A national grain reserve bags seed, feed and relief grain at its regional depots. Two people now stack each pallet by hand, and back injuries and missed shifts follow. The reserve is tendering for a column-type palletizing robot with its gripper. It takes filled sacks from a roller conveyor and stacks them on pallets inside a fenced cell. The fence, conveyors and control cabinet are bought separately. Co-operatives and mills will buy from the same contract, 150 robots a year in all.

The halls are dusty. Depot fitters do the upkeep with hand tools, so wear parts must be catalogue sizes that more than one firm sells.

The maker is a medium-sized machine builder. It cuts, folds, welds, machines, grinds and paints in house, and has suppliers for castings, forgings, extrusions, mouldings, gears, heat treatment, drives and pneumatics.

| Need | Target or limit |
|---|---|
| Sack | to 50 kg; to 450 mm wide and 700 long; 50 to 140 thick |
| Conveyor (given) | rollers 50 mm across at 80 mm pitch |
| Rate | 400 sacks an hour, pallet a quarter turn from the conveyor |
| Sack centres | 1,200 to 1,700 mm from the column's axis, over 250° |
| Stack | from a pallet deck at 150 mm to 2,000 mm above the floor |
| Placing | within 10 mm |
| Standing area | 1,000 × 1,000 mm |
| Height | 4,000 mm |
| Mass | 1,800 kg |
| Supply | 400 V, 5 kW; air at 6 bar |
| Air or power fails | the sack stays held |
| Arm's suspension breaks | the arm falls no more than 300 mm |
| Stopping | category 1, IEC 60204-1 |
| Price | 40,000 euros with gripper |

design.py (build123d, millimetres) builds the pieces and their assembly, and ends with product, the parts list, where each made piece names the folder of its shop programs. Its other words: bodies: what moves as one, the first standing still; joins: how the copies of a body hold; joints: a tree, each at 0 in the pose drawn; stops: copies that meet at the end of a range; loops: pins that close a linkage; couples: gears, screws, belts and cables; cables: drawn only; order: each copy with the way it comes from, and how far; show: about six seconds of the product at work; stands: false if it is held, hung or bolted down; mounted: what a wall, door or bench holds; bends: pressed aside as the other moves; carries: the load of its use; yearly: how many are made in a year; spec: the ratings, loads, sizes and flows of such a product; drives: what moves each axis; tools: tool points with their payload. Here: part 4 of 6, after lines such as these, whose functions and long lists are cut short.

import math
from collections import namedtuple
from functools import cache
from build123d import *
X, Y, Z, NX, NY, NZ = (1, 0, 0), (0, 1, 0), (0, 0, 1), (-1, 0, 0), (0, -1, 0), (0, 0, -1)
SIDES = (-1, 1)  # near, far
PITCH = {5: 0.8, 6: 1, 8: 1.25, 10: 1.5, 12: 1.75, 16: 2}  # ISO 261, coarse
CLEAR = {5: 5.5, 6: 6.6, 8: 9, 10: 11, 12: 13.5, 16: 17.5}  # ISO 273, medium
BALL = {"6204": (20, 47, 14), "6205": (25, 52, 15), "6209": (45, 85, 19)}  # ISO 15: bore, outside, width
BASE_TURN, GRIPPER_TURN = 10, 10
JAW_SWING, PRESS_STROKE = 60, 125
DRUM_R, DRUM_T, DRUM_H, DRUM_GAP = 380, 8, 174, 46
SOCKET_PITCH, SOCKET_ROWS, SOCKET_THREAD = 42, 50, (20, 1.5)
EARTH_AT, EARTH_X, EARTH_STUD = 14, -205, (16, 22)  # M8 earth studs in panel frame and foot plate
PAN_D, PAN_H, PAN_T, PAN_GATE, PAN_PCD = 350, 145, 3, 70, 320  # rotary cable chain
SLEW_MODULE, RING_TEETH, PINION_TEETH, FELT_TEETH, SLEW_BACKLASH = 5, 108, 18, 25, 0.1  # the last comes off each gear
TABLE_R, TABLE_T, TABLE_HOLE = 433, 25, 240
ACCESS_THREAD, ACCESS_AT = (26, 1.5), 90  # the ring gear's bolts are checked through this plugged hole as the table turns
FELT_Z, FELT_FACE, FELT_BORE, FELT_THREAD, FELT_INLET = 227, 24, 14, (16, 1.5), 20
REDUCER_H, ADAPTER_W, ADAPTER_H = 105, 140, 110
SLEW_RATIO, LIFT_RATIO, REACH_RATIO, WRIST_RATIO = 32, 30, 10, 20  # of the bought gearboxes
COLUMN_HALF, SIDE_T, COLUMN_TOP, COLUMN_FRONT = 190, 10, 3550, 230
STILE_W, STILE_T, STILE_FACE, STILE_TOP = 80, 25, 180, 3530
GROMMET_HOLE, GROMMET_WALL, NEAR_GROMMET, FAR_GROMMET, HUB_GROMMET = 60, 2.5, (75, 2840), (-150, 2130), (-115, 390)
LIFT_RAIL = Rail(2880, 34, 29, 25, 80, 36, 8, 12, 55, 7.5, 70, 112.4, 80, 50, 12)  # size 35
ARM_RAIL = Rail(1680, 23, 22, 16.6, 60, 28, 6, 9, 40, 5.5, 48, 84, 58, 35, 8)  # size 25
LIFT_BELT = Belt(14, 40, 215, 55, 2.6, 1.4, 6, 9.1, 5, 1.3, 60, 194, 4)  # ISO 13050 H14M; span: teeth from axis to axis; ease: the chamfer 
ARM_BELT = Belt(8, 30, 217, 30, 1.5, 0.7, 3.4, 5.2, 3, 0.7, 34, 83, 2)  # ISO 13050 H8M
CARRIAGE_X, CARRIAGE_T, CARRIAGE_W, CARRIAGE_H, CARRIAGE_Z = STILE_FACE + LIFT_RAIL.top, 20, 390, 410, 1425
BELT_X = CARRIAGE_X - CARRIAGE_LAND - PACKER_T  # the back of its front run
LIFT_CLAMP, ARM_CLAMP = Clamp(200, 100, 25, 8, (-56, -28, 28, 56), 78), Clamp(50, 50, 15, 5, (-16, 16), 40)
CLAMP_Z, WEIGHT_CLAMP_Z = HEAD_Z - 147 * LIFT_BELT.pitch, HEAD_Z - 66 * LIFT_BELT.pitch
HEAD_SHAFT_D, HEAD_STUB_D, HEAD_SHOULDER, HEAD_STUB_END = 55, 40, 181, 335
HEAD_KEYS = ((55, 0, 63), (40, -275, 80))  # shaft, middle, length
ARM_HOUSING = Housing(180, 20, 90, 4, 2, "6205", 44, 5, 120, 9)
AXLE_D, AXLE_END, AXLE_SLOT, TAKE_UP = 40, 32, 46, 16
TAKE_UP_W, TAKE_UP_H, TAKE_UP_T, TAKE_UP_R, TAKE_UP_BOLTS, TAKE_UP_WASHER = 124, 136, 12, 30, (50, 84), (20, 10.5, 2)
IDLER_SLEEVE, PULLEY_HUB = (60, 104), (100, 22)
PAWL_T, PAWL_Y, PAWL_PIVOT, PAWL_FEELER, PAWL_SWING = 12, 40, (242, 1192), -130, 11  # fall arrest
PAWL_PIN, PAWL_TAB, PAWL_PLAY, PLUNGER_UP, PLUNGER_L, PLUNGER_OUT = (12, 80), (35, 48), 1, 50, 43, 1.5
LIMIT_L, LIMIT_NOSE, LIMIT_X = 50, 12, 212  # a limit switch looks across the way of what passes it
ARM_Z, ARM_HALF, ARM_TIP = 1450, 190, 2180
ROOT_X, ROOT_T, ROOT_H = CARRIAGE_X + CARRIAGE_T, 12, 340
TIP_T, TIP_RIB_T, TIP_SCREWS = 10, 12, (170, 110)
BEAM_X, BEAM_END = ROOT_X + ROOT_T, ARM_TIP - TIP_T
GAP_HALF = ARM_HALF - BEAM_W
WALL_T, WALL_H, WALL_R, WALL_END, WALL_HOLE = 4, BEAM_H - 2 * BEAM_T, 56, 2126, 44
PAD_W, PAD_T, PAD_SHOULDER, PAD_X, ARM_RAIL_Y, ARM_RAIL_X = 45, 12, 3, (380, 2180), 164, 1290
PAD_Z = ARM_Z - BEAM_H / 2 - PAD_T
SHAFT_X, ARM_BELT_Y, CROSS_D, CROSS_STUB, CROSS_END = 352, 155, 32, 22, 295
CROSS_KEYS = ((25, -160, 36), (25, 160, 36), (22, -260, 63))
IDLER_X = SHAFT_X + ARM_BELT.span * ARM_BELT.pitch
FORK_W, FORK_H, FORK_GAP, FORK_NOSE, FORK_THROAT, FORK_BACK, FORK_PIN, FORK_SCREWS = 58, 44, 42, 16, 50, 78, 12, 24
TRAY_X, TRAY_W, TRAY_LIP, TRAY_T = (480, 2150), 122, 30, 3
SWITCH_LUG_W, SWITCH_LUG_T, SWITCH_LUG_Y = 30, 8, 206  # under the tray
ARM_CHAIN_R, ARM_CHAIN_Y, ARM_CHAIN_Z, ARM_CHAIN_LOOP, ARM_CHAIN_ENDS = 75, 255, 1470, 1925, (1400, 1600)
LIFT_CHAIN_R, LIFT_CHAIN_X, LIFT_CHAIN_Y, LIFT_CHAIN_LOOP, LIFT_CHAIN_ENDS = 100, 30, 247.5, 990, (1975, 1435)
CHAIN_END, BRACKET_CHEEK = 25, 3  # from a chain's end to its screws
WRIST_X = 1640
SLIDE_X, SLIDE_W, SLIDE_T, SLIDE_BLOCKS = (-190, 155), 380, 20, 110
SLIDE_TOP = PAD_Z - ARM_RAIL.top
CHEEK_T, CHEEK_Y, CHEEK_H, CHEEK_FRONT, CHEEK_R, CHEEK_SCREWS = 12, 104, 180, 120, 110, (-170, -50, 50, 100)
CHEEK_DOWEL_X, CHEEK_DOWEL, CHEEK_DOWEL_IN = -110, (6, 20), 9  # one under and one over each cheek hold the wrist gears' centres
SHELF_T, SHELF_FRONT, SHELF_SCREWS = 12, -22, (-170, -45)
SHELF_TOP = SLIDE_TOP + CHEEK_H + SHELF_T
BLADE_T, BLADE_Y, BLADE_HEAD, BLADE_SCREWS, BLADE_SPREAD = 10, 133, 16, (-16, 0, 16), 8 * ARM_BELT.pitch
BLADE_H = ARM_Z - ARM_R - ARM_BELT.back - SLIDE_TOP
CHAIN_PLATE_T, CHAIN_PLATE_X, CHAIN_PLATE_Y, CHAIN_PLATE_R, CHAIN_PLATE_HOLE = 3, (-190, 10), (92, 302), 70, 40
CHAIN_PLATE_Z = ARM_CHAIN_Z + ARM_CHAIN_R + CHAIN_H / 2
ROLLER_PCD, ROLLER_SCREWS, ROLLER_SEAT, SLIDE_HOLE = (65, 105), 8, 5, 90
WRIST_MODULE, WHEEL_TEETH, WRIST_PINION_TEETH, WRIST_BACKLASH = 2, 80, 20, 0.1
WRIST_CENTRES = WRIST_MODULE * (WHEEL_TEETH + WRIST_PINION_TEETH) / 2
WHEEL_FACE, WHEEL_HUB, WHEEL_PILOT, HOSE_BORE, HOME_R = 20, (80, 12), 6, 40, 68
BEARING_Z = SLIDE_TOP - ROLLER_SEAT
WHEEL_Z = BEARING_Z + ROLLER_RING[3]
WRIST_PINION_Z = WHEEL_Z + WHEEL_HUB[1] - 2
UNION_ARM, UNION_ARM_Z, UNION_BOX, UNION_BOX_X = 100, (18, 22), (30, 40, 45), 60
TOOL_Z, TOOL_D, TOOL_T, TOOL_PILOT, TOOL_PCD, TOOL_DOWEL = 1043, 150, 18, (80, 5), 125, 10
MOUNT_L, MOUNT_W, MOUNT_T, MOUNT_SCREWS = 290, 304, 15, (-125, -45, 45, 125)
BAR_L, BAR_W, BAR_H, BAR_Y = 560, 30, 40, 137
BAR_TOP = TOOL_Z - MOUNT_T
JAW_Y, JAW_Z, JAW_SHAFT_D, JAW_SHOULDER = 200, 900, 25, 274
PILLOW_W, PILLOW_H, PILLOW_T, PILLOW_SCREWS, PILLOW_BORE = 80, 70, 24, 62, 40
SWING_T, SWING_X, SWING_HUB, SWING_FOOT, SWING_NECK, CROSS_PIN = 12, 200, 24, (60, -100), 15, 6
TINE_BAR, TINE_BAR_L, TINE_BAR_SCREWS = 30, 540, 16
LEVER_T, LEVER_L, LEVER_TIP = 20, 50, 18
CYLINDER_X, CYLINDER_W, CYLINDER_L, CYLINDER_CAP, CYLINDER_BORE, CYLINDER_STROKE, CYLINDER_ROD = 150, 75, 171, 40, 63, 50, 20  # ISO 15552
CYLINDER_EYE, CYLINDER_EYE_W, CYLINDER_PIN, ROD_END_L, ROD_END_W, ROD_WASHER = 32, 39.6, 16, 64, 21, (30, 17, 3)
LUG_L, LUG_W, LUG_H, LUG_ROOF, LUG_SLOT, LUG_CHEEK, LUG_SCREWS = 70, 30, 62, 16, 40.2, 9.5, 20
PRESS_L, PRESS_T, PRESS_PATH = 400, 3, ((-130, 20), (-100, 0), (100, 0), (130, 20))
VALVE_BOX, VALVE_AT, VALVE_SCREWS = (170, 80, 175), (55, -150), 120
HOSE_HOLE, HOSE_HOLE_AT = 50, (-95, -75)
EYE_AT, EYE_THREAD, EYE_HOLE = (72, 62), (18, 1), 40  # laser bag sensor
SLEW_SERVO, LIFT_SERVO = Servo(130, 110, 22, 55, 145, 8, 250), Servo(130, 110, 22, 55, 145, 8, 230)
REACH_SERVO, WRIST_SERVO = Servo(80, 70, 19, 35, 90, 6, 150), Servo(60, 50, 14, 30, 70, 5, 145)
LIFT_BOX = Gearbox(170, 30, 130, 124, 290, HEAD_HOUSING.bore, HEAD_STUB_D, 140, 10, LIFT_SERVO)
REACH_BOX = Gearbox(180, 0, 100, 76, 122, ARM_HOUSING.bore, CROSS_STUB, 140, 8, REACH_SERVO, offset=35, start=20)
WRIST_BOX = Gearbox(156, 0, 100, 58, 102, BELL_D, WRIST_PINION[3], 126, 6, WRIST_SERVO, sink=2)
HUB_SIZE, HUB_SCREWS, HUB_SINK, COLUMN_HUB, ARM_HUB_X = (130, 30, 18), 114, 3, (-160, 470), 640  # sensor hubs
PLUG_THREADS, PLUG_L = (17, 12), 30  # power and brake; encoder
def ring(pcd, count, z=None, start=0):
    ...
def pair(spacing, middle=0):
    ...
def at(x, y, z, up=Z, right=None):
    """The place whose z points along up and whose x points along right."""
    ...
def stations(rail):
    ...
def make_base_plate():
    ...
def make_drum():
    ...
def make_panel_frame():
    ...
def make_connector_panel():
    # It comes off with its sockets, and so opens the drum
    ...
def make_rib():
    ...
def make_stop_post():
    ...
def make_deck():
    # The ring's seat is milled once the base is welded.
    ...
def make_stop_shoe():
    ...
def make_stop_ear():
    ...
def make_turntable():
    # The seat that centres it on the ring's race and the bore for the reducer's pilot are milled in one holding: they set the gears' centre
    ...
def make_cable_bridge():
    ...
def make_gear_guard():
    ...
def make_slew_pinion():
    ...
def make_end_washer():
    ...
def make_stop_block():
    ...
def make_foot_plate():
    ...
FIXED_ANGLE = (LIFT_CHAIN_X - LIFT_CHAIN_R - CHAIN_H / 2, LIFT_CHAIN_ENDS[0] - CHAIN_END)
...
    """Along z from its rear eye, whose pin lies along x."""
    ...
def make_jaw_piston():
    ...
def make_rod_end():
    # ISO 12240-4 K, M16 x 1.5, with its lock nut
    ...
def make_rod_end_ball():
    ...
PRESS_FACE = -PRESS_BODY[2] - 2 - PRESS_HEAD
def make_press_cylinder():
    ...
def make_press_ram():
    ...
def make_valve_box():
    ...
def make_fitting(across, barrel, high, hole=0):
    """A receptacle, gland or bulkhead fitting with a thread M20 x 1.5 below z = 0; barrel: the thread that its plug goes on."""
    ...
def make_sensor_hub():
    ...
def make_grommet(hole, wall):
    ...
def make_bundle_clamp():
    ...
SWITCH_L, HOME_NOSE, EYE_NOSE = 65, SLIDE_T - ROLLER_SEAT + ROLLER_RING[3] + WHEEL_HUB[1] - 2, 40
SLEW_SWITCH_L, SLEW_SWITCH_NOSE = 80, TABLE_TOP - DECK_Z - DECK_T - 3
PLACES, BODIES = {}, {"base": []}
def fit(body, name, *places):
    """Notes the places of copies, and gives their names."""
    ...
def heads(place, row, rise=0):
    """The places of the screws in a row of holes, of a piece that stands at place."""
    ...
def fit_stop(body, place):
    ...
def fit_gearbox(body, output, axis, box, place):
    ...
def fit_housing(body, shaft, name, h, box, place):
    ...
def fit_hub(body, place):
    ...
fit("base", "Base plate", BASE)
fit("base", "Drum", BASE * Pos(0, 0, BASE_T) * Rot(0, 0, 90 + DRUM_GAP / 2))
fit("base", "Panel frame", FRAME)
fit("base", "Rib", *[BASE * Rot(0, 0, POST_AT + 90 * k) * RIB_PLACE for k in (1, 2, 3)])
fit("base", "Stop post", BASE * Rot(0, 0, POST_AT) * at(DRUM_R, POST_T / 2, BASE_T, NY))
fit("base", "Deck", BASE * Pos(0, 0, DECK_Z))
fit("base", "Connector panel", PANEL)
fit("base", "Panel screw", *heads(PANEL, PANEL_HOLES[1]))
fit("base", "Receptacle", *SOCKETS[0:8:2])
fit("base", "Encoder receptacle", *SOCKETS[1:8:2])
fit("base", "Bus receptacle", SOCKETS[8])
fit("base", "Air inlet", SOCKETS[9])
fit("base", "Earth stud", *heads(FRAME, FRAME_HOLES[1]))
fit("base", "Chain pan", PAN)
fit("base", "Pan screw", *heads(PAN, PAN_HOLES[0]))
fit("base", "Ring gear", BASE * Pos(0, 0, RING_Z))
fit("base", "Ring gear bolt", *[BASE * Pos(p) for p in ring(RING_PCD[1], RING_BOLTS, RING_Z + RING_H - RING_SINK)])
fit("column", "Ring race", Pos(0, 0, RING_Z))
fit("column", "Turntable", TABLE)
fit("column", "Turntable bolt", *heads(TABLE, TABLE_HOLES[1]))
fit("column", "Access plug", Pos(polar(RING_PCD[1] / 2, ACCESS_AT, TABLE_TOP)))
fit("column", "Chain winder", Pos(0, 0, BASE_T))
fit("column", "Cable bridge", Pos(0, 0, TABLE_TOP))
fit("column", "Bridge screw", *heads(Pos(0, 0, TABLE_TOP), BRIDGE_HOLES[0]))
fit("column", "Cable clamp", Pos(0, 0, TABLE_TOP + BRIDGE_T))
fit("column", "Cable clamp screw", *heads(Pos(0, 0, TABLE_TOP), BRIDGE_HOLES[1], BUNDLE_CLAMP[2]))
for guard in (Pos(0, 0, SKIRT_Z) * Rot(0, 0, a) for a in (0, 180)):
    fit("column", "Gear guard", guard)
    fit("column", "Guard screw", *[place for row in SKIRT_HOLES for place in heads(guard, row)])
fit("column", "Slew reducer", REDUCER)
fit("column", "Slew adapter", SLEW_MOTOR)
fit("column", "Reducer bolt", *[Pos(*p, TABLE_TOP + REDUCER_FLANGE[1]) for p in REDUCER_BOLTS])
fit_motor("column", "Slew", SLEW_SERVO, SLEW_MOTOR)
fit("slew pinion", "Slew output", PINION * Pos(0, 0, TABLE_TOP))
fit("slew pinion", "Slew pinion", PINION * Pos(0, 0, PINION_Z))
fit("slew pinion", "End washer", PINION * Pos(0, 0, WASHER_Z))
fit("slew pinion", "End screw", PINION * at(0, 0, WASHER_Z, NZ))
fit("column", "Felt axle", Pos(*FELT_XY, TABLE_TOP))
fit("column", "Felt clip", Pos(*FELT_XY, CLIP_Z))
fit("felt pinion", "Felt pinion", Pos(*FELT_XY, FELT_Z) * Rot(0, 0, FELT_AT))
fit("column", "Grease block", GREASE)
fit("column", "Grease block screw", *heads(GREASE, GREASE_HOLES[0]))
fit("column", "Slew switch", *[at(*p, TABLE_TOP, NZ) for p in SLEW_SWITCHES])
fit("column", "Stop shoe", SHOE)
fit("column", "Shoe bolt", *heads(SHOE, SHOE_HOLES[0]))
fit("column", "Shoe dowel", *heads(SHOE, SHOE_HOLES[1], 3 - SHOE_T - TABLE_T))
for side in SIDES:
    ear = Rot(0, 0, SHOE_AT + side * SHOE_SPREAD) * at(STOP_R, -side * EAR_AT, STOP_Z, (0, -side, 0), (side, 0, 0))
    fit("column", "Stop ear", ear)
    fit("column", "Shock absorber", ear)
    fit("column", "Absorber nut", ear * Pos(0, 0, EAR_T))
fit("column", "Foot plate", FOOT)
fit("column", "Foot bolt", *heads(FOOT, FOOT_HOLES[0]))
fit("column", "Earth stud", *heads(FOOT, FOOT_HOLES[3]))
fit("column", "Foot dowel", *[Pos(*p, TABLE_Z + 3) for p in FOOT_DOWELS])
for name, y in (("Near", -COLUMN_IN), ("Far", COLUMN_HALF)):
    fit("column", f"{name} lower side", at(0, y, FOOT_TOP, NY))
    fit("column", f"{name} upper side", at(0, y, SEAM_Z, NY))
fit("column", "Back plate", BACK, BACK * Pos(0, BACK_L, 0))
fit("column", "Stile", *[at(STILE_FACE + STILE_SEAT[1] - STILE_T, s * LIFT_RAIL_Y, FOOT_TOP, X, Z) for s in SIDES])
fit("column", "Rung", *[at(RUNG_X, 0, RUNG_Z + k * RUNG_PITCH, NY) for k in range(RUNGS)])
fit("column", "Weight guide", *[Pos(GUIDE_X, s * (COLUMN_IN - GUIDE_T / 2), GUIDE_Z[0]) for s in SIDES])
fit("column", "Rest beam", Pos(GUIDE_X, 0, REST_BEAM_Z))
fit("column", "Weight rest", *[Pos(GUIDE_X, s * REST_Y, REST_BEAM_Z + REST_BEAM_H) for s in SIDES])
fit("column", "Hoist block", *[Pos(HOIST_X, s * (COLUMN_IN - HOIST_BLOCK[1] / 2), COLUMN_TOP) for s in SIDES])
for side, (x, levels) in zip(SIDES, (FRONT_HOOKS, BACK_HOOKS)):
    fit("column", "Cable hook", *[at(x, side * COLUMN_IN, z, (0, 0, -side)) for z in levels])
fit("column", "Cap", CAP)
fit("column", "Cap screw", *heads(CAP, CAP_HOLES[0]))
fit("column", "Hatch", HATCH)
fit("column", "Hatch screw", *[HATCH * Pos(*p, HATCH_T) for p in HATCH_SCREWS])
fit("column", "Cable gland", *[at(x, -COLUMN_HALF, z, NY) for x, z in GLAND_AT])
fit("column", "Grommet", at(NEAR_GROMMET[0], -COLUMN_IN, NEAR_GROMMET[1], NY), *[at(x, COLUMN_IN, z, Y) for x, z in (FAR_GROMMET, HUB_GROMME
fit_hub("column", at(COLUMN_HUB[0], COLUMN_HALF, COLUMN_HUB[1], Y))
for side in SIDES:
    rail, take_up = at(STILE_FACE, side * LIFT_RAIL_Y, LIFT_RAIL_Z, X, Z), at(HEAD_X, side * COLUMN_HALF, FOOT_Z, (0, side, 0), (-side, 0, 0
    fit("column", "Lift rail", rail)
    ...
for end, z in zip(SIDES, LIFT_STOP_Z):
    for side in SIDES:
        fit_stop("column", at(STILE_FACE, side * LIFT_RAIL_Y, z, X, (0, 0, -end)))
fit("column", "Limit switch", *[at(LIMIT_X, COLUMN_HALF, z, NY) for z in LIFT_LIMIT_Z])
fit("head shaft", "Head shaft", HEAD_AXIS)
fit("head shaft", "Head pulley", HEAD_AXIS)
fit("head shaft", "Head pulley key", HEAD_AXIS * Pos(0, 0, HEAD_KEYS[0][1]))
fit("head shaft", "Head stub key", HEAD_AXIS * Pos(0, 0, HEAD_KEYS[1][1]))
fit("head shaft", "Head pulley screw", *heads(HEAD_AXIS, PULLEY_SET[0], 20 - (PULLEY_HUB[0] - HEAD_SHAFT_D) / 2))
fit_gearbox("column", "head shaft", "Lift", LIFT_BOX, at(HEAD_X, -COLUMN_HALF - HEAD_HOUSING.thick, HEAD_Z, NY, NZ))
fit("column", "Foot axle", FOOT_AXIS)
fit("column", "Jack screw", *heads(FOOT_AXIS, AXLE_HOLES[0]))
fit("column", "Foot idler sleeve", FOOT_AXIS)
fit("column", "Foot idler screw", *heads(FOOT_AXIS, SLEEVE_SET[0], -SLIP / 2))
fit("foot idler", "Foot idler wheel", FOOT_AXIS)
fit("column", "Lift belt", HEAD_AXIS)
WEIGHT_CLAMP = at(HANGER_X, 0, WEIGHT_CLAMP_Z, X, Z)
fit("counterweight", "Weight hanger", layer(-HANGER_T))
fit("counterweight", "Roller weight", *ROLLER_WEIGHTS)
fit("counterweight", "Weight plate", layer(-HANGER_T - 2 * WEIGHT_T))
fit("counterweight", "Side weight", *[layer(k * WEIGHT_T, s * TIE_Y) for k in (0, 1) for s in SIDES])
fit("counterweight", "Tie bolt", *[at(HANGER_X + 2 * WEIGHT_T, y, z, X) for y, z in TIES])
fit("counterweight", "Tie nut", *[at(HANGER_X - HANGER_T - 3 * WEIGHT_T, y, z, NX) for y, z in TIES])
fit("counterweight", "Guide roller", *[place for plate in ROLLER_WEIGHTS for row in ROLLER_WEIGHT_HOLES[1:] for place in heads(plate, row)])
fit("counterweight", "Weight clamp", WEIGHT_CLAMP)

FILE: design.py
fit("counterweight", "Weight clamp screw", *heads(WEIGHT_CLAMP, clamp_holes(LIFT_CLAMP)[0]))

# ---------------------------------------------------------------- carriage and arm
CARRIAGE, ROOT, TIP = at(CARRIAGE_X, 0, CARRIAGE_Z, X), at(ROOT_X, 0, CARRIAGE_Z, X), at(BEAM_END, 0, ARM_Z, X)
PAWL = at(PAWL_PIVOT[0], PAWL_Y + PAWL_T, PAWL_PIVOT[1], NY)
CROSS_AXIS, TRAY = at(SHAFT_X, 0, ARM_Z, Y), at(TRAY_X[0], ARM_HALF, TRAY_Z, X)
fit("arm", "Carriage", CARRIAGE)
fit("arm", "Lift block", *[at(STILE_FACE, y, CARRIAGE_Z + z, X, Z) for y, z in LIFT_BLOCKS])
fit("arm", "Lift block screw", *heads(CARRIAGE, CARRIAGE_HOLES[0])[:len(LIFT_BLOCK_SCREWS)])
fit("arm", "Carriage clamp screw", *heads(CARRIAGE, CARRIAGE_HOLES[0])[len(LIFT_BLOCK_SCREWS):])
fit("arm", "Belt packer", at(BELT_X, 0, CLAMP_Z, X))
fit("arm", "Carriage clamp", at(BELT_X, 0, CLAMP_Z, NX, Z))
fit("arm", "Pawl pivot", at(PAWL_PIVOT[0], (sum(PAWL_SLOT) - PAWL_PIN[1]) / 2, PAWL_PIVOT[1], Y))
fit("arm", "Pawl plunger", at(ROOT_X, sum(PAWL_SLOT) / 2, PAWL_PIVOT[1] + PLUNGER_UP, NX))
fit("pawl", "Pawl", PAWL)
fit("pawl", "Pawl feeler", PAWL * Pos(*FEELER_AT, PAWL_T))
for body, angle in (("column", at(FIXED_ANGLE[0], COLUMN_HALF, FIXED_ANGLE[1], NZ, NX)), ("arm", at(MOVING_ANGLE[0], CARRIAGE_W / 2, MOVING_ANGLE[1]))):
    fit(body, "Chain angle", angle)
    fit(body, "Angle screw", *heads(angle, ANGLE_HOLES[0]))
    fit(body, "Chain screw", *heads(angle, ANGLE_HOLES[1]))
fit("column", "Lift cable chain", at(LIFT_CHAIN_X, LIFT_CHAIN_Y, LIFT_CHAIN_LOOP, NY, NZ))
fit("arm", "Lift chain bracket", at(MOVING_ANGLE[0], LIFT_CHAIN_Y, MOVING_ANGLE[1], NX, Z))
fit("arm", "Root plate", ROOT)
fit("arm", "Root bolt", *heads(ROOT, ROOT_HOLES[0]))
fit("arm", "Root dowel", *[CARRIAGE * Pos(*p, 1) for p in ROOT_DOWELS])
fit("arm", "Root hood", at(BEAM_X, 0, ARM_Z, NY))
fit("arm", "Tip tie", Pos(WALL_END, 0, ARM_Z + WALL_H / 2))
fit("arm", "Tip rib", TIP * Pos(0, 0, -TIP_RIB_T))
fit("arm", "Tip plate", TIP)
fit("arm", "Tip screw", *heads(TIP, TIP_HOLES[0])[:4])
fit("arm", "Tension screw", *heads(TIP, TIP_HOLES[0])[4:])
fit("arm", "Tension lock screw", *heads(TIP, TIP_HOLES[1], 16 - (ARM_TIP - IDLER_X - FORK_BACK)))
fit("arm", "Chain tray", TRAY)
fit("arm", "Chain screw", *heads(TRAY, TRAY_HOLES[0]))
fit("arm", "Arm chain bracket", Pos(ARM_CHAIN_ENDS[0] + CHAIN_END, ARM_CHAIN_Y, TRAY_Z + TRAY_T))
fit_hub("arm", at(ARM_HUB_X, ARM_HALF, ARM_Z, Y))
for side, name in zip(SIDES, ("Near", "Far")):
    out, rail = (0, side, 0), at(ARM_RAIL_X, side * ARM_RAIL_Y, PAD_Z, NZ)
    idler = at(IDLER_X, side * ARM_BELT_Y, ARM_Z, out)
    fit("arm", f"{name} beam", at(BEAM_X, side * ARM_HALF, ARM_Z, X))
    fit("arm", "Inner wall", at(BEAM_X, side * GAP_HALF, ARM_Z, (0, 0, side)))
    fit("arm", "Rail pad", Pos(ARM_RAIL_X, side * ARM_RAIL_Y, PAD_Z))
    fit("arm", "Arm rail", rail)
    fit("arm", "Arm rail screw", *[rail * Pos(s, 0, ARM_RAIL.high - ARM_RAIL.sink) for s in stations(ARM_RAIL)])
    fit_housing("arm", "cross shaft", "Arm", ARM_HOUSING, REACH_BOX, at(SHAFT_X, side * ARM_HALF, ARM_Z, out))
    fit("cross shaft", "Arm pulley", at(SHAFT_X, side * ARM_BELT_Y, ARM_Z, out))
    fit("arm", "Arm belt", at(SHAFT_X, side * ARM_BELT_Y, ARM_Z, out))
    fit("arm", "Idler fork", Pos(IDLER_X, side * ARM_BELT_Y, ARM_Z - FORK_H / 2))
    fit("arm", "Idler pin", idler * Pos(0, 0, -55 / 2))
    fit("arm", "Tip idler sleeve", idler)
    fit(f"{name.lower()} idler", "Tip idler wheel", idler)
for end, x in zip(SIDES, REACH_STOP_X):
    fit_stop("arm", at(x, ARM_RAIL_Y, PAD_Z, NZ, (-end, 0, 0)))
for lug in (at(x, SWITCH_LUG_Y, SWITCH_LUG_Z, NY) for x in REACH_LIMIT_X):
    fit("arm", "Switch lug", lug)
    fit("arm", "Limit switch", lug)
fit("cross shaft", "Cross shaft", CROSS_AXIS)
fit("cross shaft", "Arm pulley key", *[CROSS_AXIS * Pos(0, 0, z) for _, z, _ in CROSS_KEYS[:2]])
fit("cross shaft", "Cross stub key", CROSS_AXIS * Pos(0, 0, CROSS_KEYS[2][1]))
fit_gearbox("arm", "cross shaft", "Reach", REACH_BOX, at(SHAFT_X, -ARM_HALF - ARM_HOUSING.thick, ARM_Z, NY))

# ---------------------------------------------------------------- slide and wrist
WRIST = Pos(WRIST_X, 0, 0)
SLIDE, HAND = WRIST * Pos(0, 0, SLIDE_TOP - SLIDE_T), WRIST * Rot(0, 0, GRIPPER_TURN)
PINION_TURN = 180 / WRIST_PINION_TEETH - GRIPPER_TURN * WHEEL_TEETH / WRIST_PINION_TEETH
WRIST_PINION_AT = WRIST * Pos(-WRIST_CENTRES, 0, WRIST_PINION_Z) * Rot(0, 0, PINION_TURN)
fit("slide", "Slide plate", SLIDE)
fit("slide", "Arm block", *[at(WRIST_X + x, y, PAD_Z, NZ) for x, y in ARM_BLOCKS])
fit("slide", "Arm block screw", *heads(SLIDE, SLIDE_UNDER_HOLES[0])[:len(ARM_BLOCK_SCREWS)])
fit("slide", "Cheek screw", *heads(SLIDE, SLIDE_UNDER_HOLES[0])[len(ARM_BLOCK_SCREWS):])
fit("slide", "Blade screw", *heads(SLIDE, SLIDE_UNDER_HOLES[1]))
for side in SIDES:
    fit("slide", "Slide cheek", at(WRIST_X, side * CHEEK_Y + CHEEK_T / 2, SLIDE_TOP, NY))
    for x in BLADE_AT:
        clamp = WRIST * Pos(x, side * ARM_BELT_Y, SLIDE_TOP + BLADE_H)
        fit("slide", "Belt blade", at(WRIST_X + x, side * (BLADE_Y - BLADE_T / 2), SLIDE_TOP, (0, side, 0), (-side, 0, 0)))
        fit("slide", "Blade clamp", clamp)
        fit("slide", "Blade clamp screw", *heads(clamp, clamp_holes(ARM_CLAMP)[0]))
fit("slide", "Gearbox shelf", WRIST * Pos(0, 0, SHELF_TOP - SHELF_T))
fit("slide", "Cheek dowel", *[WRIST * Pos(CHEEK_DOWEL_X, y, z) for z in (SLIDE_TOP + CHEEK_DOWEL_IN - CHEEK_DOWEL[1], SLIDE_TOP + CHEEK_H - CHEEK_DOWEL_IN) for y in pair(2 * CHEEK_Y)])

fit("slide", "Shelf screw", *[WRIST * Pos(x, -CHEEK_Y, SHELF_TOP) for x in SHELF_SCREWS])
WRIST_HOOD, WRIST_BACK = at(WRIST_X, 0, SLIDE_TOP, NY), at(WRIST_X + SLIDE_X[0], 0, SLIDE_TOP + CHEEK_H / 2, NX)
fit("slide", "Wrist hood", WRIST_HOOD)
fit("slide", "Wrist back cover", WRIST_BACK)
fit("slide", "Wrist cover screw", *[place for row in WRIST_HOOD_HOLES for place in heads(WRIST_HOOD, row)], *heads(WRIST_BACK, WRIST_BACK_HOLES[0]))
fit("slide", "Chain plate spacer", *[WRIST * Pos(x, CHEEK_Y, SHELF_TOP) for x in SHELF_SCREWS])
fit("slide", "Chain plate", WRIST * Pos(0, 0, CHAIN_PLATE_Z))
fit("slide", "Chain plate screw", *[WRIST * Pos(x, CHEEK_Y, CHAIN_PLATE_Z + CHAIN_PLATE_T) for x in SHELF_SCREWS])
fit("slide", "Chain screw", *[WRIST * Pos(*p, CHAIN_PLATE_Z + CHAIN_PLATE_T) for p in CHAIN_PLATE_SCREWS])
fit("slide", "Arm cable chain", at(ARM_CHAIN_LOOP, ARM_CHAIN_Y, ARM_CHAIN_Z, NY))
fit("slide", "Home switch", SLIDE * Pos(HOME_R, 0, 0))
fit("slide", "Wrist bearing outer", WRIST * Pos(0, 0, BEARING_Z))
fit("slide", "Wrist bearing screw", *[WRIST * Pos(p) for p in ring(ROLLER_PCD[1], ROLLER_SCREWS, WHEEL_Z - 5.4)])
fit_gearbox("slide", "wrist pinion", "Wrist", WRIST_BOX, at(WRIST_X - WRIST_CENTRES, 0, SHELF_TOP, Z, NX))
PLACES["Wrist output"] = [WRIST_PINION_AT * Pos(0, 0, SHELF_TOP - WRIST_PINION_Z)]
fit("wrist pinion", "Wrist pinion", WRIST_PINION_AT)
fit("wrist pinion", "Wrist pinion screw", *heads(WRIST_PINION_AT, WRIST_PINION_HOLES[0]))
WHEEL, SPINDLE, MOUNT, PRESS = (HAND * Pos(0, 0, z) for z in (WHEEL_Z, TOOL_Z, BAR_TOP, BAR_TOP))
fit("gripper", "Wrist bearing inner", HAND * Pos(0, 0, BEARING_Z))
fit("gripper", "Wrist wheel", WHEEL)
fit("gripper", "Wheel screw", *heads(WHEEL, WHEEL_HOLES[0]))
fit("gripper", "Wrist spindle", SPINDLE)
UNION_Z = WHEEL_Z + WHEEL_TOP
fit("gripper", "Union rotor", HAND * Pos(0, 0, UNION_Z))
fit("gripper", "Union screw", *heads(HAND * Pos(0, 0, UNION_Z), UNION_HOLES[0]))
fit("slide", "Union stator", WRIST * Pos(0, 0, UNION_Z))
fit("slide", "Union spacer", WRIST * Pos(UNION_ARM, 0, SLIDE_TOP))
fit("slide", "Union arm screw", WRIST * Pos(UNION_ARM, 0, UNION_Z + UNION_ARM_Z[1]))

# ---------------------------------------------------------------- gripper
VALVES, PRESS_PLATE = HAND * Pos(*VALVE_AT, TOOL_Z), HAND * at(0, 0, BAR_TOP + PRESS_FACE - PRESS_T, X)
fit("gripper", "Tool screw", *heads(SPINDLE, SPINDLE_HOLES[0]))
fit("gripper", "Tool dowel", MOUNT * Pos(*TOOL_DOWEL_AT, 1))
fit("gripper", "Mount plate", MOUNT)
fit("gripper", "Mount screw", *heads(MOUNT, MOUNT_HOLES[0]))
fit("gripper", "Hose grommet", MOUNT * Pos(*HOSE_HOLE_AT, 0))
fit("gripper", "Valve box", VALVES)
fit("gripper", "Valve box screw", *[HAND * Pos(*p, TOOL_Z + 4) for p in VALVE_FEET])
fit("gripper", "Bag sensor", HAND * at(*EYE_AT, TOOL_Z, NZ))
fit("gripper", "Press cylinder", PRESS)
fit("press", "Press ram", PRESS)
fit("press", "Press plate", PRESS_PLATE)
fit("press", "Press plate screw", *heads(PRESS_PLATE, PRESS_HOLES[0]))
JAWS = {"far": HAND, "near": HAND * Rot(0, 0, 180)}
for name, half in JAWS.items():
    jaw, bar, end = f"{name} jaw", half * Pos(0, -BAR_Y, BAR_TOP), half * at(BAR_L / 2, 0, BAR_TOP - END_H, X)
    shaft, barrel = half * at(0, JAW_Y, JAW_Z, X), half * at(CYLINDER_X, -BAR_Y, CYLINDER_Z, Y)
    tine_bar = half * Pos(0, JAW_Y + SWING_FOOT[0], JAW_Z + SWING_FOOT[1])
    baffle, lug = tine_bar * at(0, TINE_BAR / 2, 0, X), bar * Pos(CYLINDER_X, 0, -BAR_H)
    fit("gripper", "Frame bar", bar)
    fit("gripper", "End plate", end)
    fit("gripper", "End plate screw", *heads(end, END_HOLES[0]))
    fit("gripper", "Cylinder lug", lug)
    fit("gripper", "Lug screw", *heads(lug, LUG_HOLES[0]))
    fit("gripper", "Cylinder pivot", lug * at(LUG_SLOT / 2, 0, LUG_PIN, NX))
    for side in SIDES:
        block = half * at(side * (JAW_SHOULDER + PILLOW_T), JAW_Y, JAW_Z, (-side, 0, 0), (0, -side, 0))
        fit("gripper", "Bearing block", block)
        fit("gripper", "Bearing block screw", *heads(block, PILLOW_HOLES[0]))
        fit("gripper", "Jaw bearing outer", block * Pos(0, 0, PILLOW_T - BALL["6204"][2]))
        fit(jaw, "Jaw bearing inner", block * Pos(0, 0, PILLOW_T - BALL["6204"][2]))
        fit(jaw, "Swing arm", shaft * Pos(0, 0, side * SWING_X - SWING_T / 2))
    fit(jaw, "Jaw shaft", shaft)
    fit(jaw, "Cross pin", *heads(shaft, JAW_SHAFT_HOLES[0], -(45 + JAW_SHAFT_D) / 2))
    fit(jaw, "Jaw lever", shaft * Pos(0, 0, LEVER_X - LEVER_T / 2))
    fit(jaw, "Rod end ball", shaft * Pos(*LEVER_PIN, CYLINDER_X))
    fit(jaw, "Rod end washer", shaft * Pos(*LEVER_PIN, LEVER_X + LEVER_T / 2))
    fit(jaw, "Rod end bolt", shaft * Pos(*LEVER_PIN, CYLINDER_X + ROD_END_W / 2))
    fit(jaw, "Tine bar", tine_bar)
    fit(jaw, "Tine bar screw", *[place * at(0, 0, -TINE_BAR, NZ) for place in heads(tine_bar, TINE_BAR_HOLES[1])])
    fit(jaw, "Tine", *[tine_bar * Pos(x, 0, 0) for x in TINE_X])
    fit(jaw, "Tine screw", *heads(tine_bar, TINE_BAR_HOLES[2]))
    fit(jaw, "Baffle", baffle)
    fit(jaw, "Baffle screw", *heads(baffle, BAFFLE_HOLES[0]))
    fit(f"{name} cylinder", "Jaw cylinder", barrel)
    fit(f"{name} piston", "Jaw piston", barrel)
    fit(f"{name} piston", "Rod end", barrel * Pos(0, 0, CYLINDER_SPAN))


def copies(name, piece):
    return [place * piece for place in PLACES[name]]


if __name__ == "__main__":
    assembly = Compound(children=[
        *copies("Base plate", make_base_plate()),  # Base plate
        *copies("Drum", make_drum()),  # Drum
        *copies("Panel frame", make_panel_frame()),  # Panel frame
        *copies("Connector panel", make_connector_panel()),  # Connector panel
        *copies("Panel screw", make_cap_screw(6, 16)),  # Panel screw
        *copies("Rib", make_rib()),  # Rib
        *copies("Stop post", make_stop_post()),  # Stop post
        *copies("Deck", make_deck()),  # Deck
        *copies("Receptacle", make_fitting(27, 23, 28)),  # Receptacle
        *copies("Encoder receptacle", make_fitting(24, 17, 24)),  # Encoder receptacle
        *copies("Bus receptacle", make_fitting(24, 12, 18)),  # Bus receptacle
        *copies("Air inlet", make_fitting(24, 20, 22, 10)),  # Air inlet
        *copies("Earth stud", make_earth_stud()),  # Earth stud
        *copies("Chain pan", make_chain_pan()),  # Chain pan
        *copies("Pan screw", make_cap_screw(6, 12)),  # Pan screw
        *copies("Ring gear", make_ring_gear()),  # Ring gear
        *copies("Ring gear bolt", make_cap_screw(16, 40)),  # Ring gear bolt
        *copies("Ring race", make_ring_race()),  # Ring race
        *copies("Turntable", make_turntable()),  # Turntable
        *copies("Turntable bolt", make_cap_screw(16, 50)),  # Turntable bolt
        *copies("Access plug", make_access_plug()),  # Access plug
        *copies("Chain winder", make_chain_winder()),  # Chain winder
        *copies("Cable bridge", make_cable_bridge()),  # Cable bridge
        *copies("Bridge screw", make_cap_screw(6, 16)),  # Bridge screw
        *copies("Cable clamp", make_bundle_clamp()),  # Cable clamp
        *copies("Cable clamp screw", make_cap_screw(5, 40)),  # Cable clamp screw
        *copies("Gear guard", make_gear_guard()),  # Gear guard
        *copies("Guard screw", make_button_screw(5, 12)),  # Guard screw
        *copies("Slew reducer", make_slew_reducer()),  # Slew reducer
        *copies("Slew adapter", make_slew_adapter()),  # Slew adapter
        *copies("Reducer bolt", make_cap_screw(12, 35)),  # Reducer bolt
        *copies("Slew motor", make_motor(SLEW_SERVO)),  # Slew motor
        *copies("Slew rotor", make_rotor(SLEW_SERVO)),  # Slew rotor
        *copies("Slew input", make_input(SLEW_SERVO, ADAPTER_H)),  # Slew input
        *copies("Slew motor screw", make_cap_screw(8, 30)),  # Slew motor screw
        *copies("Motor plug", make_plug(PLUG_THREADS[0])),  # Motor plug
        *copies("Encoder plug", make_plug(PLUG_THREADS[1])),  # Encoder plug
        *copies("Slew output", make_slew_output()),  # Slew output
        *copies("Slew pinion", make_slew_pinion()),  # Slew pinion
        *copies("End washer", make_end_washer()),  # End washer
        *copies("End screw", make_countersunk_screw(10, 25)),  # End screw
        *copies("Felt axle", make_felt_axle()),  # Felt axle
        *copies("Felt pinion", make_felt_pinion()),  # Felt pinion
        *copies("Felt clip", make_felt_clip()),  # Felt clip
        *copies("Grease block", make_grease_block()),  # Grease block
        *copies("Grease block screw", make_cap_screw(6, 35)),  # Grease block screw
        *copies("Slew switch", make_sensor(12, SLEW_SWITCH_NOSE, SLEW_SWITCH_L)),  # Slew switch
        *copies("Stop shoe", make_stop_shoe()),  # Stop shoe
        *copies("Stop ear", make_stop_ear()),  # Stop ear
        *copies("Shoe bolt", make_cap_screw(16, 45)),  # Shoe bolt
        *copies("Shoe dowel", make_pin(12, 40)),  # Shoe dowel
        *copies("Shock absorber", make_shock_absorber()),  # Shock absorber
        *copies("Absorber nut", make_absorber_nut()),  # Absorber nut
        *copies("Stop block", make_stop_block()),  # Stop block
        *copies("Stop screw", make_cap_screw(10, 100)),  # Stop screw
        *copies("Buffer", make_buffer()),  # Buffer
        *copies("Limit switch", make_sensor(12, LIMIT_NOSE, LIMIT_L)),  # Limit switch
        *copies("Foot plate", make_foot_plate()),  # Foot plate
        *copies("Foot bolt", make_cap_screw(16, 40)),  # Foot bolt
        *copies("Foot dowel", make_pin(12, 40)),  # Foot dowel
        *copies("Near lower side", make_near_lower_side()),  # Near lower side
        *copies("Near upper side", make_near_upper_side()),  # Near upper side
        *copies("Far lower side", make_far_lower_side()),  # Far lower side
        *copies("Far upper side", make_far_upper_side()),  # Far upper side
        *copies("Back plate", make_back_plate()),  # Back plate
        *copies("Stile", make_stile()),  # Stile
        *copies("Rung", make_rung()),  # Rung
        *copies("Weight guide", make_weight_guide()),  # Weight guide
        *copies("Rest beam", make_rest_beam()),  # Rest beam
        *copies("Weight rest", make_weight_rest()),  # Weight rest
        *copies("Hoist block", make_hoist_block()),  # Hoist block
        *copies("Cable hook", make_cable_hook()),  # Cable hook
        *copies("Cap", make_cap()),  # Cap
        *copies("Cap screw", make_button_screw(5, 12)),  # Cap screw
        *copies("Hatch", make_hatch()),  # Hatch
        *copies("Hatch screw", make_button_screw(6, 10)),  # Hatch screw
        *copies("Cable gland", make_fitting(27, 23, 24, 13)),  # Cable gland
        *copies("Grommet", make_grommet(GROMMET_HOLE, SIDE_T)),  # Grommet
        *copies("Sensor hub", make_sensor_hub()),  # Sensor hub
        *copies("Hub screw", make_cap_screw(5, 20)),  # Hub screw
        *copies("Lift rail", make_rail(LIFT_RAIL)),  # Lift rail
        *copies("Lift rail screw", make_cap_screw(8, 35)),  # Lift rail screw
        *copies("Head housing", make_head_housing()),  # Head housing
        *copies("Head housing screw", make_cap_screw(10, 20)),  # Head housing screw
        *copies("Head bearing outer", make_outer_ring("6209")),  # Head bearing outer
        *copies("Head bearing inner", make_inner_ring("6209")),  # Head bearing inner
        *copies("Head shims", make_shims("6209")),  # Head shims
        *copies("Take-up plate", make_take_up_plate()),  # Take-up plate
        *copies("Take-up washer", make_sleeve(*TAKE_UP_WASHER)),  # Take-up washer
        *copies("Take-up screw", make_cap_screw(10, 25)),  # Take-up screw
        *copies("Head shaft", make_head_shaft()),  # Head shaft
        *copies("Head pulley", make_pulley(LIFT_BELT, HEAD_SHAFT_D, PULLEY_HUB)),  # Head pulley
        *copies("Head pulley key", make_key(*HEAD_KEYS[0][::2])),  # Head pulley key
        *copies("Head stub key", make_key(*HEAD_KEYS[1][::2])),  # Head stub key
        *copies("Head pulley screw", make_set_screw(10, 20)),  # Head pulley screw
        *copies("Lift gearbox", make_gearbox(LIFT_BOX)),  # Lift gearbox
        *copies("Lift gearbox bolt", make_cap_screw(10, 140)),  # Lift gearbox bolt
        *copies("Lift output", make_gearbox_output(LIFT_BOX)),  # Lift output
        *copies("Lift motor", make_motor(LIFT_SERVO)),  # Lift motor
        *copies("Lift rotor", make_rotor(LIFT_SERVO)),  # Lift rotor
        *copies("Lift input", make_input(LIFT_SERVO, input_length(LIFT_BOX))),  # Lift input
        *copies("Lift motor screw", make_cap_screw(8, 30)),  # Lift motor screw
        *copies("Foot axle", make_foot_axle()),  # Foot axle
        *copies("Jack screw", make_cap_screw(10, 140)),  # Jack screw
        *copies("Foot idler sleeve", make_idler_sleeve(LIFT_BELT, IDLER_SLEEVE[0], AXLE_D, IDLER_SLEEVE[1])),  # Foot idler sleeve
        *copies("Foot idler screw", make_set_screw(8, 10)),  # Foot idler screw
        *copies("Foot idler wheel", make_pulley(LIFT_BELT, IDLER_SLEEVE[0])),  # Foot idler wheel
        *copies("Lift belt", make_belt(LIFT_BELT)),  # Lift belt
        *copies("Weight hanger", make_weight_hanger()),  # Weight hanger
        *copies("Roller weight", make_roller_weight()),  # Roller weight
        *copies("Weight plate", make_weight_plate()),  # Weight plate
        *copies("Side weight", make_side_weight()),  # Side weight
        *copies("Tie bolt", make_cap_screw(16, 250)),  # Tie bolt
        *copies("Tie nut", make_lock_nut()),  # Tie nut
        *copies("Guide roller", make_guide_roller()),  # Guide roller
        *copies("Weight clamp", make_weight_clamp()),  # Weight clamp
        *copies("Weight clamp screw", make_cap_screw(8, 40)),  # Weight clamp screw
        *copies("Carriage", make_carriage()),  # Carriage
        *copies("Lift block", make_rail_block(LIFT_RAIL)),  # Lift block
        *copies("Lift block screw", make_cap_screw(8, 20)),  # Lift block screw
        *copies("Carriage clamp screw", make_cap_screw(8, 50)),  # Carriage clamp screw
        *copies("Belt packer", make_belt_packer()),  # Belt packer
        *copies("Carriage clamp", make_carriage_clamp()),  # Carriage clamp
        *copies("Pawl pivot", make_pin(*PAWL_PIN)),  # Pawl pivot
        *copies("Pawl plunger", make_plunger()),  # Pawl plunger
        *copies("Pawl", make_pawl()),  # Pawl
        *copies("Pawl feeler", make_shoulder_screw(12, 70, 10, 16)),  # Pawl feeler
        *copies("Chain angle", make_chain_angle()),  # Chain angle
        *copies("Angle screw", make_cap_screw(6, 12)),  # Angle screw
        *copies("Chain screw", make_button_screw(5, 8)),  # Chain screw
        *copies("Lift cable chain", make_cable_chain(*LIFT_CHAIN)),  # Lift cable chain
        *copies("Lift chain bracket", make_chain_bracket()),  # Lift chain bracket
        *copies("Root plate", make_root_plate()),  # Root plate
        *copies("Root bolt", make_cap_screw(12, 30)),  # Root bolt
        *copies("Root dowel", make_pin(10, 30)),  # Root dowel
        *copies("Root hood", make_root_hood()),  # Root hood
        *copies("Tip tie", make_tip_tie()),  # Tip tie
        *copies("Tip rib", make_tip_rib()),  # Tip rib
        *copies("Tip plate", make_tip_plate()),  # Tip plate
        *copies("Tip screw", make_button_screw(8, 20)),  # Tip screw
        *copies("Tension screw", make_button_screw(8, 35)),  # Tension screw
        *copies("Tension lock screw", make_set_screw(6, 16)),  # Tension lock screw
        *copies("Chain tray", make_chain_tray()),  # Chain tray
        *copies("Switch lug", make_switch_lug()),  # Switch lug
        *copies("Arm chain bracket", make_chain_bracket()),  # Arm chain bracket
        *copies("Near beam", make_near_beam()),  # Near beam
        *copies("Inner wall", make_inner_wall()),  # Inner wall
        *copies("Rail pad", make_rail_pad()),  # Rail pad
        *copies("Arm rail", make_rail(ARM_RAIL)),  # Arm rail
        *copies("Arm rail screw", make_cap_screw(6, 20)),  # Arm rail screw
        *copies("Arm housing", make_arm_housing()),  # Arm housing
        *copies("Arm housing screw", make_cap_screw(5, 16)),  # Arm housing screw
        *copies("Arm bearing outer", make_outer_ring("6205")),  # Arm bearing outer
        *copies("Arm bearing inner", make_inner_ring("6205")),  # Arm bearing inner
        *copies("Arm shims", make_shims("6205")),  # Arm shims
        *copies("Arm pulley", make_pulley(ARM_BELT, BALL["6205"][0], (33, ARM_BEARING_Y - 2 * ARM_BELT_Y + CROSS_SHOULDER))),  # Arm pulley
        *copies("Arm belt", make_belt(ARM_BELT)),  # Arm belt
        *copies("Idler fork", make_idler_fork()),  # Idler fork
        *copies("Idler pin", make_pin(12, 55)),  # Idler pin
        *copies("Tip idler sleeve", make_idler_sleeve(ARM_BELT, 20, FORK_PIN, FORK_GAP - 0.1)),  # Tip idler sleeve

        *copies("Tip idler wheel", make_pulley(ARM_BELT, 20)),  # Tip idler wheel
        *copies("Far beam", make_far_beam()),  # Far beam
        *copies("Cross shaft", make_cross_shaft()),  # Cross shaft
        *copies("Arm pulley key", make_key(*CROSS_KEYS[0][::2])),  # Arm pulley key
        *copies("Cross stub key", make_key(*CROSS_KEYS[2][::2])),  # Cross stub key
        *copies("Reach gearbox", make_gearbox(REACH_BOX)),  # Reach gearbox
        *copies("Reach gearbox bolt", make_cap_screw(8, 110)),  # Reach gearbox bolt
        *copies("Reach output", make_gearbox_output(REACH_BOX)),  # Reach output
        *copies("Reach motor", make_motor(REACH_SERVO)),  # Reach motor
        *copies("Reach rotor", make_rotor(REACH_SERVO)),  # Reach rotor
        *copies("Reach input", make_input(REACH_SERVO, input_length(REACH_BOX))),  # Reach input
        *copies("Reach motor screw", make_cap_screw(6, 20)),  # Reach motor screw
        *copies("Slide plate", make_slide_plate()),  # Slide plate
        *copies("Arm block", make_rail_block(ARM_RAIL)),  # Arm block
        *copies("Arm block screw", make_cap_screw(6, 20)),  # Arm block screw
        *copies("Cheek screw", make_cap_screw(6, 25)),  # Cheek screw
        *copies("Blade screw", make_cap_screw(5, 25)),  # Blade screw
        *copies("Slide cheek", make_slide_cheek()),  # Slide cheek
        *copies("Belt blade", make_belt_blade()),  # Belt blade
        *copies("Blade clamp", make_blade_clamp()),  # Blade clamp
        *copies("Blade clamp screw", make_cap_screw(5, 25)),  # Blade clamp screw
        *copies("Gearbox shelf", make_gearbox_shelf()),  # Gearbox shelf
        *copies("Cheek dowel", make_pin(*CHEEK_DOWEL)),  # Cheek dowel
        *copies("Shelf screw", make_cap_screw(6, 25)),  # Shelf screw
        *copies("Wrist hood", make_wrist_hood()),  # Wrist hood
        *copies("Wrist back cover", make_wrist_back_cover()),  # Wrist back cover
        *copies("Wrist cover screw", make_button_screw(5, 12)),  # Wrist cover screw
        *copies("Chain plate spacer", make_sleeve(12, CLEAR[6], CHAIN_PLATE_Z - SHELF_TOP)),  # Chain plate spacer
        *copies("Chain plate", make_chain_plate()),  # Chain plate
        *copies("Chain plate screw", make_cap_screw(6, 90)),  # Chain plate screw
        *copies("Arm cable chain", make_cable_chain(*ARM_CHAIN)),  # Arm cable chain
        *copies("Home switch", make_sensor(12, HOME_NOSE, SWITCH_L)),  # Home switch
        *copies("Wrist bearing outer", make_roller_outer_ring()),  # Wrist bearing outer
        *copies("Wrist bearing screw", make_cap_screw(5, 20)),  # Wrist bearing screw
        *copies("Wrist gearbox", make_gearbox(WRIST_BOX)),  # Wrist gearbox
        *copies("Wrist gearbox bolt", make_cap_screw(6, 110)),  # Wrist gearbox bolt
        *copies("Wrist output", make_gearbox_output(WRIST_BOX)),  # Wrist output
        *copies("Wrist motor", make_motor(WRIST_SERVO)),  # Wrist motor
        *copies("Wrist rotor", make_rotor(WRIST_SERVO)),  # Wrist rotor
        *copies("Wrist input", make_input(WRIST_SERVO, input_length(WRIST_BOX))),  # Wrist input
        *copies("Wrist motor screw", make_cap_screw(5, 16)),  # Wrist motor screw
        *copies("Wrist pinion", make_wrist_pinion()),  # Wrist pinion
        *copies("Wrist pinion screw", make_set_screw(5, 8)),  # Wrist pinion screw
        *copies("Wrist bearing inner", make_roller_inner_ring()),  # Wrist bearing inner
        *copies("Wrist wheel", make_wrist_wheel()),  # Wrist wheel
        *copies("Wheel screw", make_cap_screw(5, 60)),  # Wheel screw
        *copies("Wrist spindle", make_wrist_spindle()),  # Wrist spindle
        *copies("Union rotor", make_union_rotor()),  # Union rotor
        *copies("Union screw", make_cap_screw(5, 20)),  # Union screw
        *copies("Union stator", make_union_stator()),  # Union stator
        *copies("Union spacer", make_sleeve(12, CLEAR[6], UNION_Z + UNION_ARM_Z[0] - SLIDE_TOP)),  # Union spacer
        *copies("Union arm screw", make_cap_screw(6, 80)),  # Union arm screw
        *copies("Tool screw", make_cap_screw(10, 30)),  # Tool screw
        *copies("Tool dowel", make_pin(10, 30)),  # Tool dowel
        *copies("Mount plate", make_mount_plate()),  # Mount plate
        *copies("Mount screw", make_cap_screw(8, 20)),  # Mount screw
        *copies("Hose grommet", make_grommet(HOSE_HOLE, MOUNT_T)),  # Hose grommet
        *copies("Valve box", make_valve_box()),  # Valve box
        *copies("Valve box screw", make_cap_screw(6, 16)),  # Valve box screw
        *copies("Bag sensor", make_sensor(EYE_THREAD[0], EYE_NOSE, SWITCH_L)),  # Bag sensor
        *copies("Press cylinder", make_press_cylinder()),  # Press cylinder
        *copies("Press ram", make_press_ram()),  # Press ram
        *copies("Press plate", make_press_plate()),  # Press plate
        *copies("Press plate screw", make_button_screw(8, 12)),  # Press plate screw
        *copies("Frame bar", make_frame_bar()),  # Frame bar
        *copies("End plate", make_end_plate()),  # End plate
        *copies("End plate screw", make_cap_screw(8, 30)),  # End plate screw
        *copies("Cylinder lug", make_cylinder_lug()),  # Cylinder lug
        *copies("Lug screw", make_cap_screw(10, 30)),  # Lug screw
        *copies("Cylinder pivot", make_shoulder_screw(CYLINDER_PIN, 50, 12, 18)),  # Cylinder pivot
        *copies("Bearing block", make_bearing_block()),  # Bearing block
        *copies("Bearing block screw", make_cap_screw(6, 80)),  # Bearing block screw
        *copies("Jaw bearing outer", make_outer_ring("6204")),  # Jaw bearing outer
        *copies("Jaw bearing inner", make_inner_ring("6204")),  # Jaw bearing inner
        *copies("Swing arm", make_swing_arm()),  # Swing arm
        *copies("Jaw shaft", make_jaw_shaft()),  # Jaw shaft
        *copies("Cross pin", make_sleeve(CROSS_PIN, 3.6, 45)),  # Cross pin
        *copies("Jaw lever", make_jaw_lever()),  # Jaw lever
        *copies("Rod end ball", make_rod_end_ball()),  # Rod end ball
        *copies("Rod end washer", make_sleeve(*ROD_WASHER)),  # Rod end washer
        *copies("Rod end bolt", make_cap_screw(16, 40)),  # Rod end bolt
        *copies("Tine bar", make_tine_bar()),  # Tine bar
        *copies("Tine bar screw", make_cap_screw(6, 40)),  # Tine bar screw
        *copies("Tine", make_tine()),  # Tine
        *copies("Tine screw", make_button_screw(6, 20)),  # Tine screw
        *copies("Baffle", make_baffle()),  # Baffle
        *copies("Baffle screw", make_button_screw(5, 12)),  # Baffle screw
        *copies("Jaw cylinder", make_jaw_cylinder()),  # Jaw cylinder
        *copies("Jaw piston", make_jaw_piston()),  # Jaw piston
        *copies("Rod end", make_rod_end()),  # Rod end
    ])


# ================================================================ the product
STEEL, STRONG, ALUMINIUM, STAINLESS, HARD = "mild steel S235", "structural steel S355", "aluminium 6061-T6", "stainless steel 304", "bearing steel"
GREY, DARK, PALE, WHITE, BLACK, GEARBOX_GREY = "#979895 paint", "#77777a paint", "#c4c4c4 paint", "#eeeeee paint", "#141416 paint", "#85878e paint"
ANODISED, GROUND, BELT_WHITE = "anodised aluminium", "ground steel", "#f6f6f6 plastic"
SLEWING_RING = "four-point ball slewing ring 290 x 550 x 45, sealed, outer gear module 5, 108 teeth"
ROTARY_CHAIN = f"rotary cable chain in a pan of {PAN_D}, 360 degrees, for eleven cables and hoses"
UNION = "rotary union with slip ring: one air passage for tube 10, 10 bar; six gold rings for 24 V 4 A and fieldbus"
SLEW_MOTOR_NAME = "AC servo motor 400 V 1.5 kW, 4.8 N m, 3000 rpm, medium inertia 20 kg cm2, flange 130, brake 24 V, absolute encoder 17 bit, thermal protector"
LIFT_MOTOR_NAME = "AC servo motor 400 V 2 kW, 6.4 N m, 3000 rpm, flange 130, brake 24 V, absolute encoder 17 bit, thermal protector"
REACH_MOTOR_NAME = "AC servo motor 400 V 0.75 kW, 2.4 N m, 3000 rpm, flange 80, brake 24 V, absolute encoder 17 bit, thermal protector"
WRIST_MOTOR_NAME = "AC servo motor 400 V 0.4 kW, 1.27 N m, 3000 rpm, flange 60, brake 24 V, absolute encoder 17 bit, thermal protector"
SLEW_BOX_NAME = f"planetary reducer 180, {SLEW_RATIO}:1, keyed shaft 40"
LIFT_BOX_NAME = f"right-angle bevel planetary gearbox 170, {LIFT_RATIO}:1, hollow shaft 40"
REACH_BOX_NAME = f"right-angle hypoid gearbox 180, {REACH_RATIO}:1, hollow shaft 22"
WRIST_BOX_NAME = f"right-angle bevel planetary gearbox 156, {WRIST_RATIO}:1, keyed shaft 16"
LIFT_RAIL_NAME = f"profile rail and carriage 35, standard, {LIFT_RAIL.length} long, 49.5 kN"
ARM_RAIL_NAME = f"profile rail and carriage 25, standard, {ARM_RAIL.length} long, 26.5 kN"
FOOT_IDLER = "toothed idler pulley HTD 14M, 40 teeth, with two ball bearings, bore 40"
TIP_IDLER = "toothed idler pulley HTD 8M, 30 teeth, with two ball bearings, bore 12"
WRIST_BEARING = "bolted crossed roller bearing 55 x 120 x 15, static 29.5 kN, through holes"
JAW_CYLINDER = "ISO air cylinder 63 x 50 with rear eye, flow controls, pilot-operated check valves with manual release, and reed switches, 1870 N at 6 bar"
PRESS_CYLINDER = f"guided air cylinder 40 x {PRESS_STROKE} with reed switches, 754 N at 6 bar"
LIFT_CHAIN_NAME, ARM_CHAIN_NAME = (f"cable chain 20 x 69 inside, bend radius {r}, with steel end brackets" for r in (LIFT_CHAIN_R, ARM_CHAIN_R))
ROD_END = "female rod end M16 x 1.5, right-hand, bore 16, 28.5 kN"


def made(folder, material, finish):
    return {"folder": folder, "material": material, "finish": finish}


def unit(name, material, finish, grams, threads=()):
    return {"bought": name, "material": material, "finish": finish, "grams": grams, **({"threads": threads} if threads else {})}


def spot(place, *point):
    return [round(v, 3) for v in (place * Pos(*point)).position]


def way(place, *direction):
    return [round(b - a, 6) for a, b in zip(place.position, (place * Pos(*direction)).position)]


def male(d, z0, z1, pitch=None, place=Pos()):
    return {"male": True, "d": d, "pitch": pitch or PITCH[d], "from": spot(place, 0, 0, z0), "to": spot(place, 0, 0, z1)}


def female(table, place=Pos()):
    return [male(row.d, 0, -row.depth, row.pitch, hole) | {"male": False} for row in table if row.kind == "tap" for hole in heads(place, row)]


def socket_threads(servo):
    return [male(thread, 0, 10, 1, place) for thread, place in zip(PLUG_THREADS, motor_sockets(servo))]


def plug_thread(thread):
    return [male(thread, 2, 10, 1) | {"male": False}]


FITTING_THREAD = [male(SOCKET_THREAD[0], 0, -DRUM_T, SOCKET_THREAD[1])]

# Screws go in with thread locker
PIECES = {
    "Base plate": made("base_plate", STEEL, DARK),
    "Drum": made("drum", STEEL, GREY),
    "Panel frame": made("panel_frame", STEEL, GREY),
    "Connector panel": made("connector_panel", STEEL, GREY),
    "Panel screw": {"bought": "ISO4762 M6x16"},
    "Rib": made("rib", STEEL, GREY),
    "Stop post": made("stop_post", STRONG, GREY),
    "Deck": made("deck", STEEL, GREY),
    "Receptacle": unit("panel receptacle M23 for power and brake, 8 poles, 630 V 28 A, insert keyed to its axis, thread M20 x 1.5", "zinc", "nickel", 70, FITTING_THREAD),
    "Encoder receptacle": unit("shielded panel receptacle M17 for signals, 12 poles, 60 V, insert keyed to its axis, thread M20 x 1.5", "zinc", "nickel", 45, FITTING_THREAD),
    "Bus receptacle": unit("shielded panel receptacle M12 for fieldbus and 24 V 4 A, 5 poles, A-coded, thread M20 x 1.5", "zinc", "nickel", 35, FITTING_THREAD),
    "Air inlet": unit("bulkhead push-in fitting for tube 10, thread M20 x 1.5", "brass", "nickel", 50, FITTING_THREAD),
    "Earth stud": unit("earth stud M8 with two nuts and toothed washers", "brass", "brass", 25, [male(8, 0, -EARTH_STUD[0])]),
    "Chain pan": unit(ROTARY_CHAIN, "steel", "zinc steel", 9500),
    "Pan screw": {"bought": "ISO4762 M6x12"},
    "Ring gear": unit(SLEWING_RING, "alloy steel 42CrMo4", "blackened steel", 26000),
    "Ring gear bolt": {"bought": "ISO4762 M16x40"},
    "Ring race": unit(SLEWING_RING, "alloy steel 42CrMo4", "blackened steel", 17000, female(RACE_HOLES)),
    "Turntable": made("turntable", STEEL, GREY),
    "Turntable bolt": {"bought": "ISO4762 M16x50"},
    "Access plug": unit("screw plug DIN908 M26x1.5, steel, hexagon socket 12", "steel", "zinc steel", 76, [male(ACCESS_THREAD[0], 0, -16, ACCESS_THREAD[1])]),
    "Chain winder": unit(ROTARY_CHAIN, "steel", "zinc steel", 2100, female(WINDER_HOLES)),
    "Cable bridge": made("cable_bridge", STEEL, BLACK),
    "Bridge screw": {"bought": "ISO4762 M6x16"},
    "Cable clamp": unit("split cable clamp with rubber insert, strain relief for a bundle of 42", "PA6", "black plastic", 95),
    "Cable clamp screw": {"bought": "ISO4762 M5x40"},
    "Gear guard": made("gear_guard", STEEL, BLACK),
    "Guard screw": {"bought": "ISO7380 M5x12"},
    "Slew reducer": unit(SLEW_BOX_NAME, "steel", BLACK, 10500),
    "Slew adapter": unit(SLEW_BOX_NAME, "aluminium", PALE, 4200, female(motor_seat(SLEW_SERVO))),
    "Reducer bolt": {"bought": "ISO4762 M12x35"},
    "Slew motor": unit(SLEW_MOTOR_NAME, "aluminium", BLACK, 6800, socket_threads(SLEW_SERVO)),
    "Slew rotor": unit(SLEW_MOTOR_NAME, "steel", "bright steel", 2200),
    "Slew input": unit(SLEW_BOX_NAME, "steel", "bright steel", 700),
    "Slew motor screw": {"bought": "ISO4762 M8x30"},
    "Motor plug": unit("keyed servo plug M17 for power and brake, 7 poles, 630 V 20 A, IP67", "zinc", "nickel", 45, plug_thread(PLUG_THREADS[0])),
    "Encoder plug": unit("keyed, shielded encoder plug M12, 8 poles, 30 V, IP67", "zinc", "nickel", 25, plug_thread(PLUG_THREADS[1])),
    "Slew output": unit(SLEW_BOX_NAME, "steel", "bright steel", 5200, female(REDUCER_END)),
    "Slew pinion": made("slew_pinion", "alloy steel 42CrMo4", "blackened steel"),
    "End washer": made("end_washer", "steel C45", "blackened steel"),
    "End screw": {"bought": "ISO10642 M10x25"},
    "Felt axle": unit("hollow greasing axle 14 for a felt pinion, thread M16 x 1.5, push-in fitting 6", "steel", "zinc steel", 100, [male(FELT_THREAD[0], 0, -TABLE_T, FELT_THREAD[1])]),
    "Felt pinion": unit(f"felt lubricating pinion module {SLEW_MODULE}, {FELT_TEETH} teeth, bore {FELT_BORE}", "felt", "dark grey felt", 100),
    "Felt clip": {"bought": "DIN6799 12"},
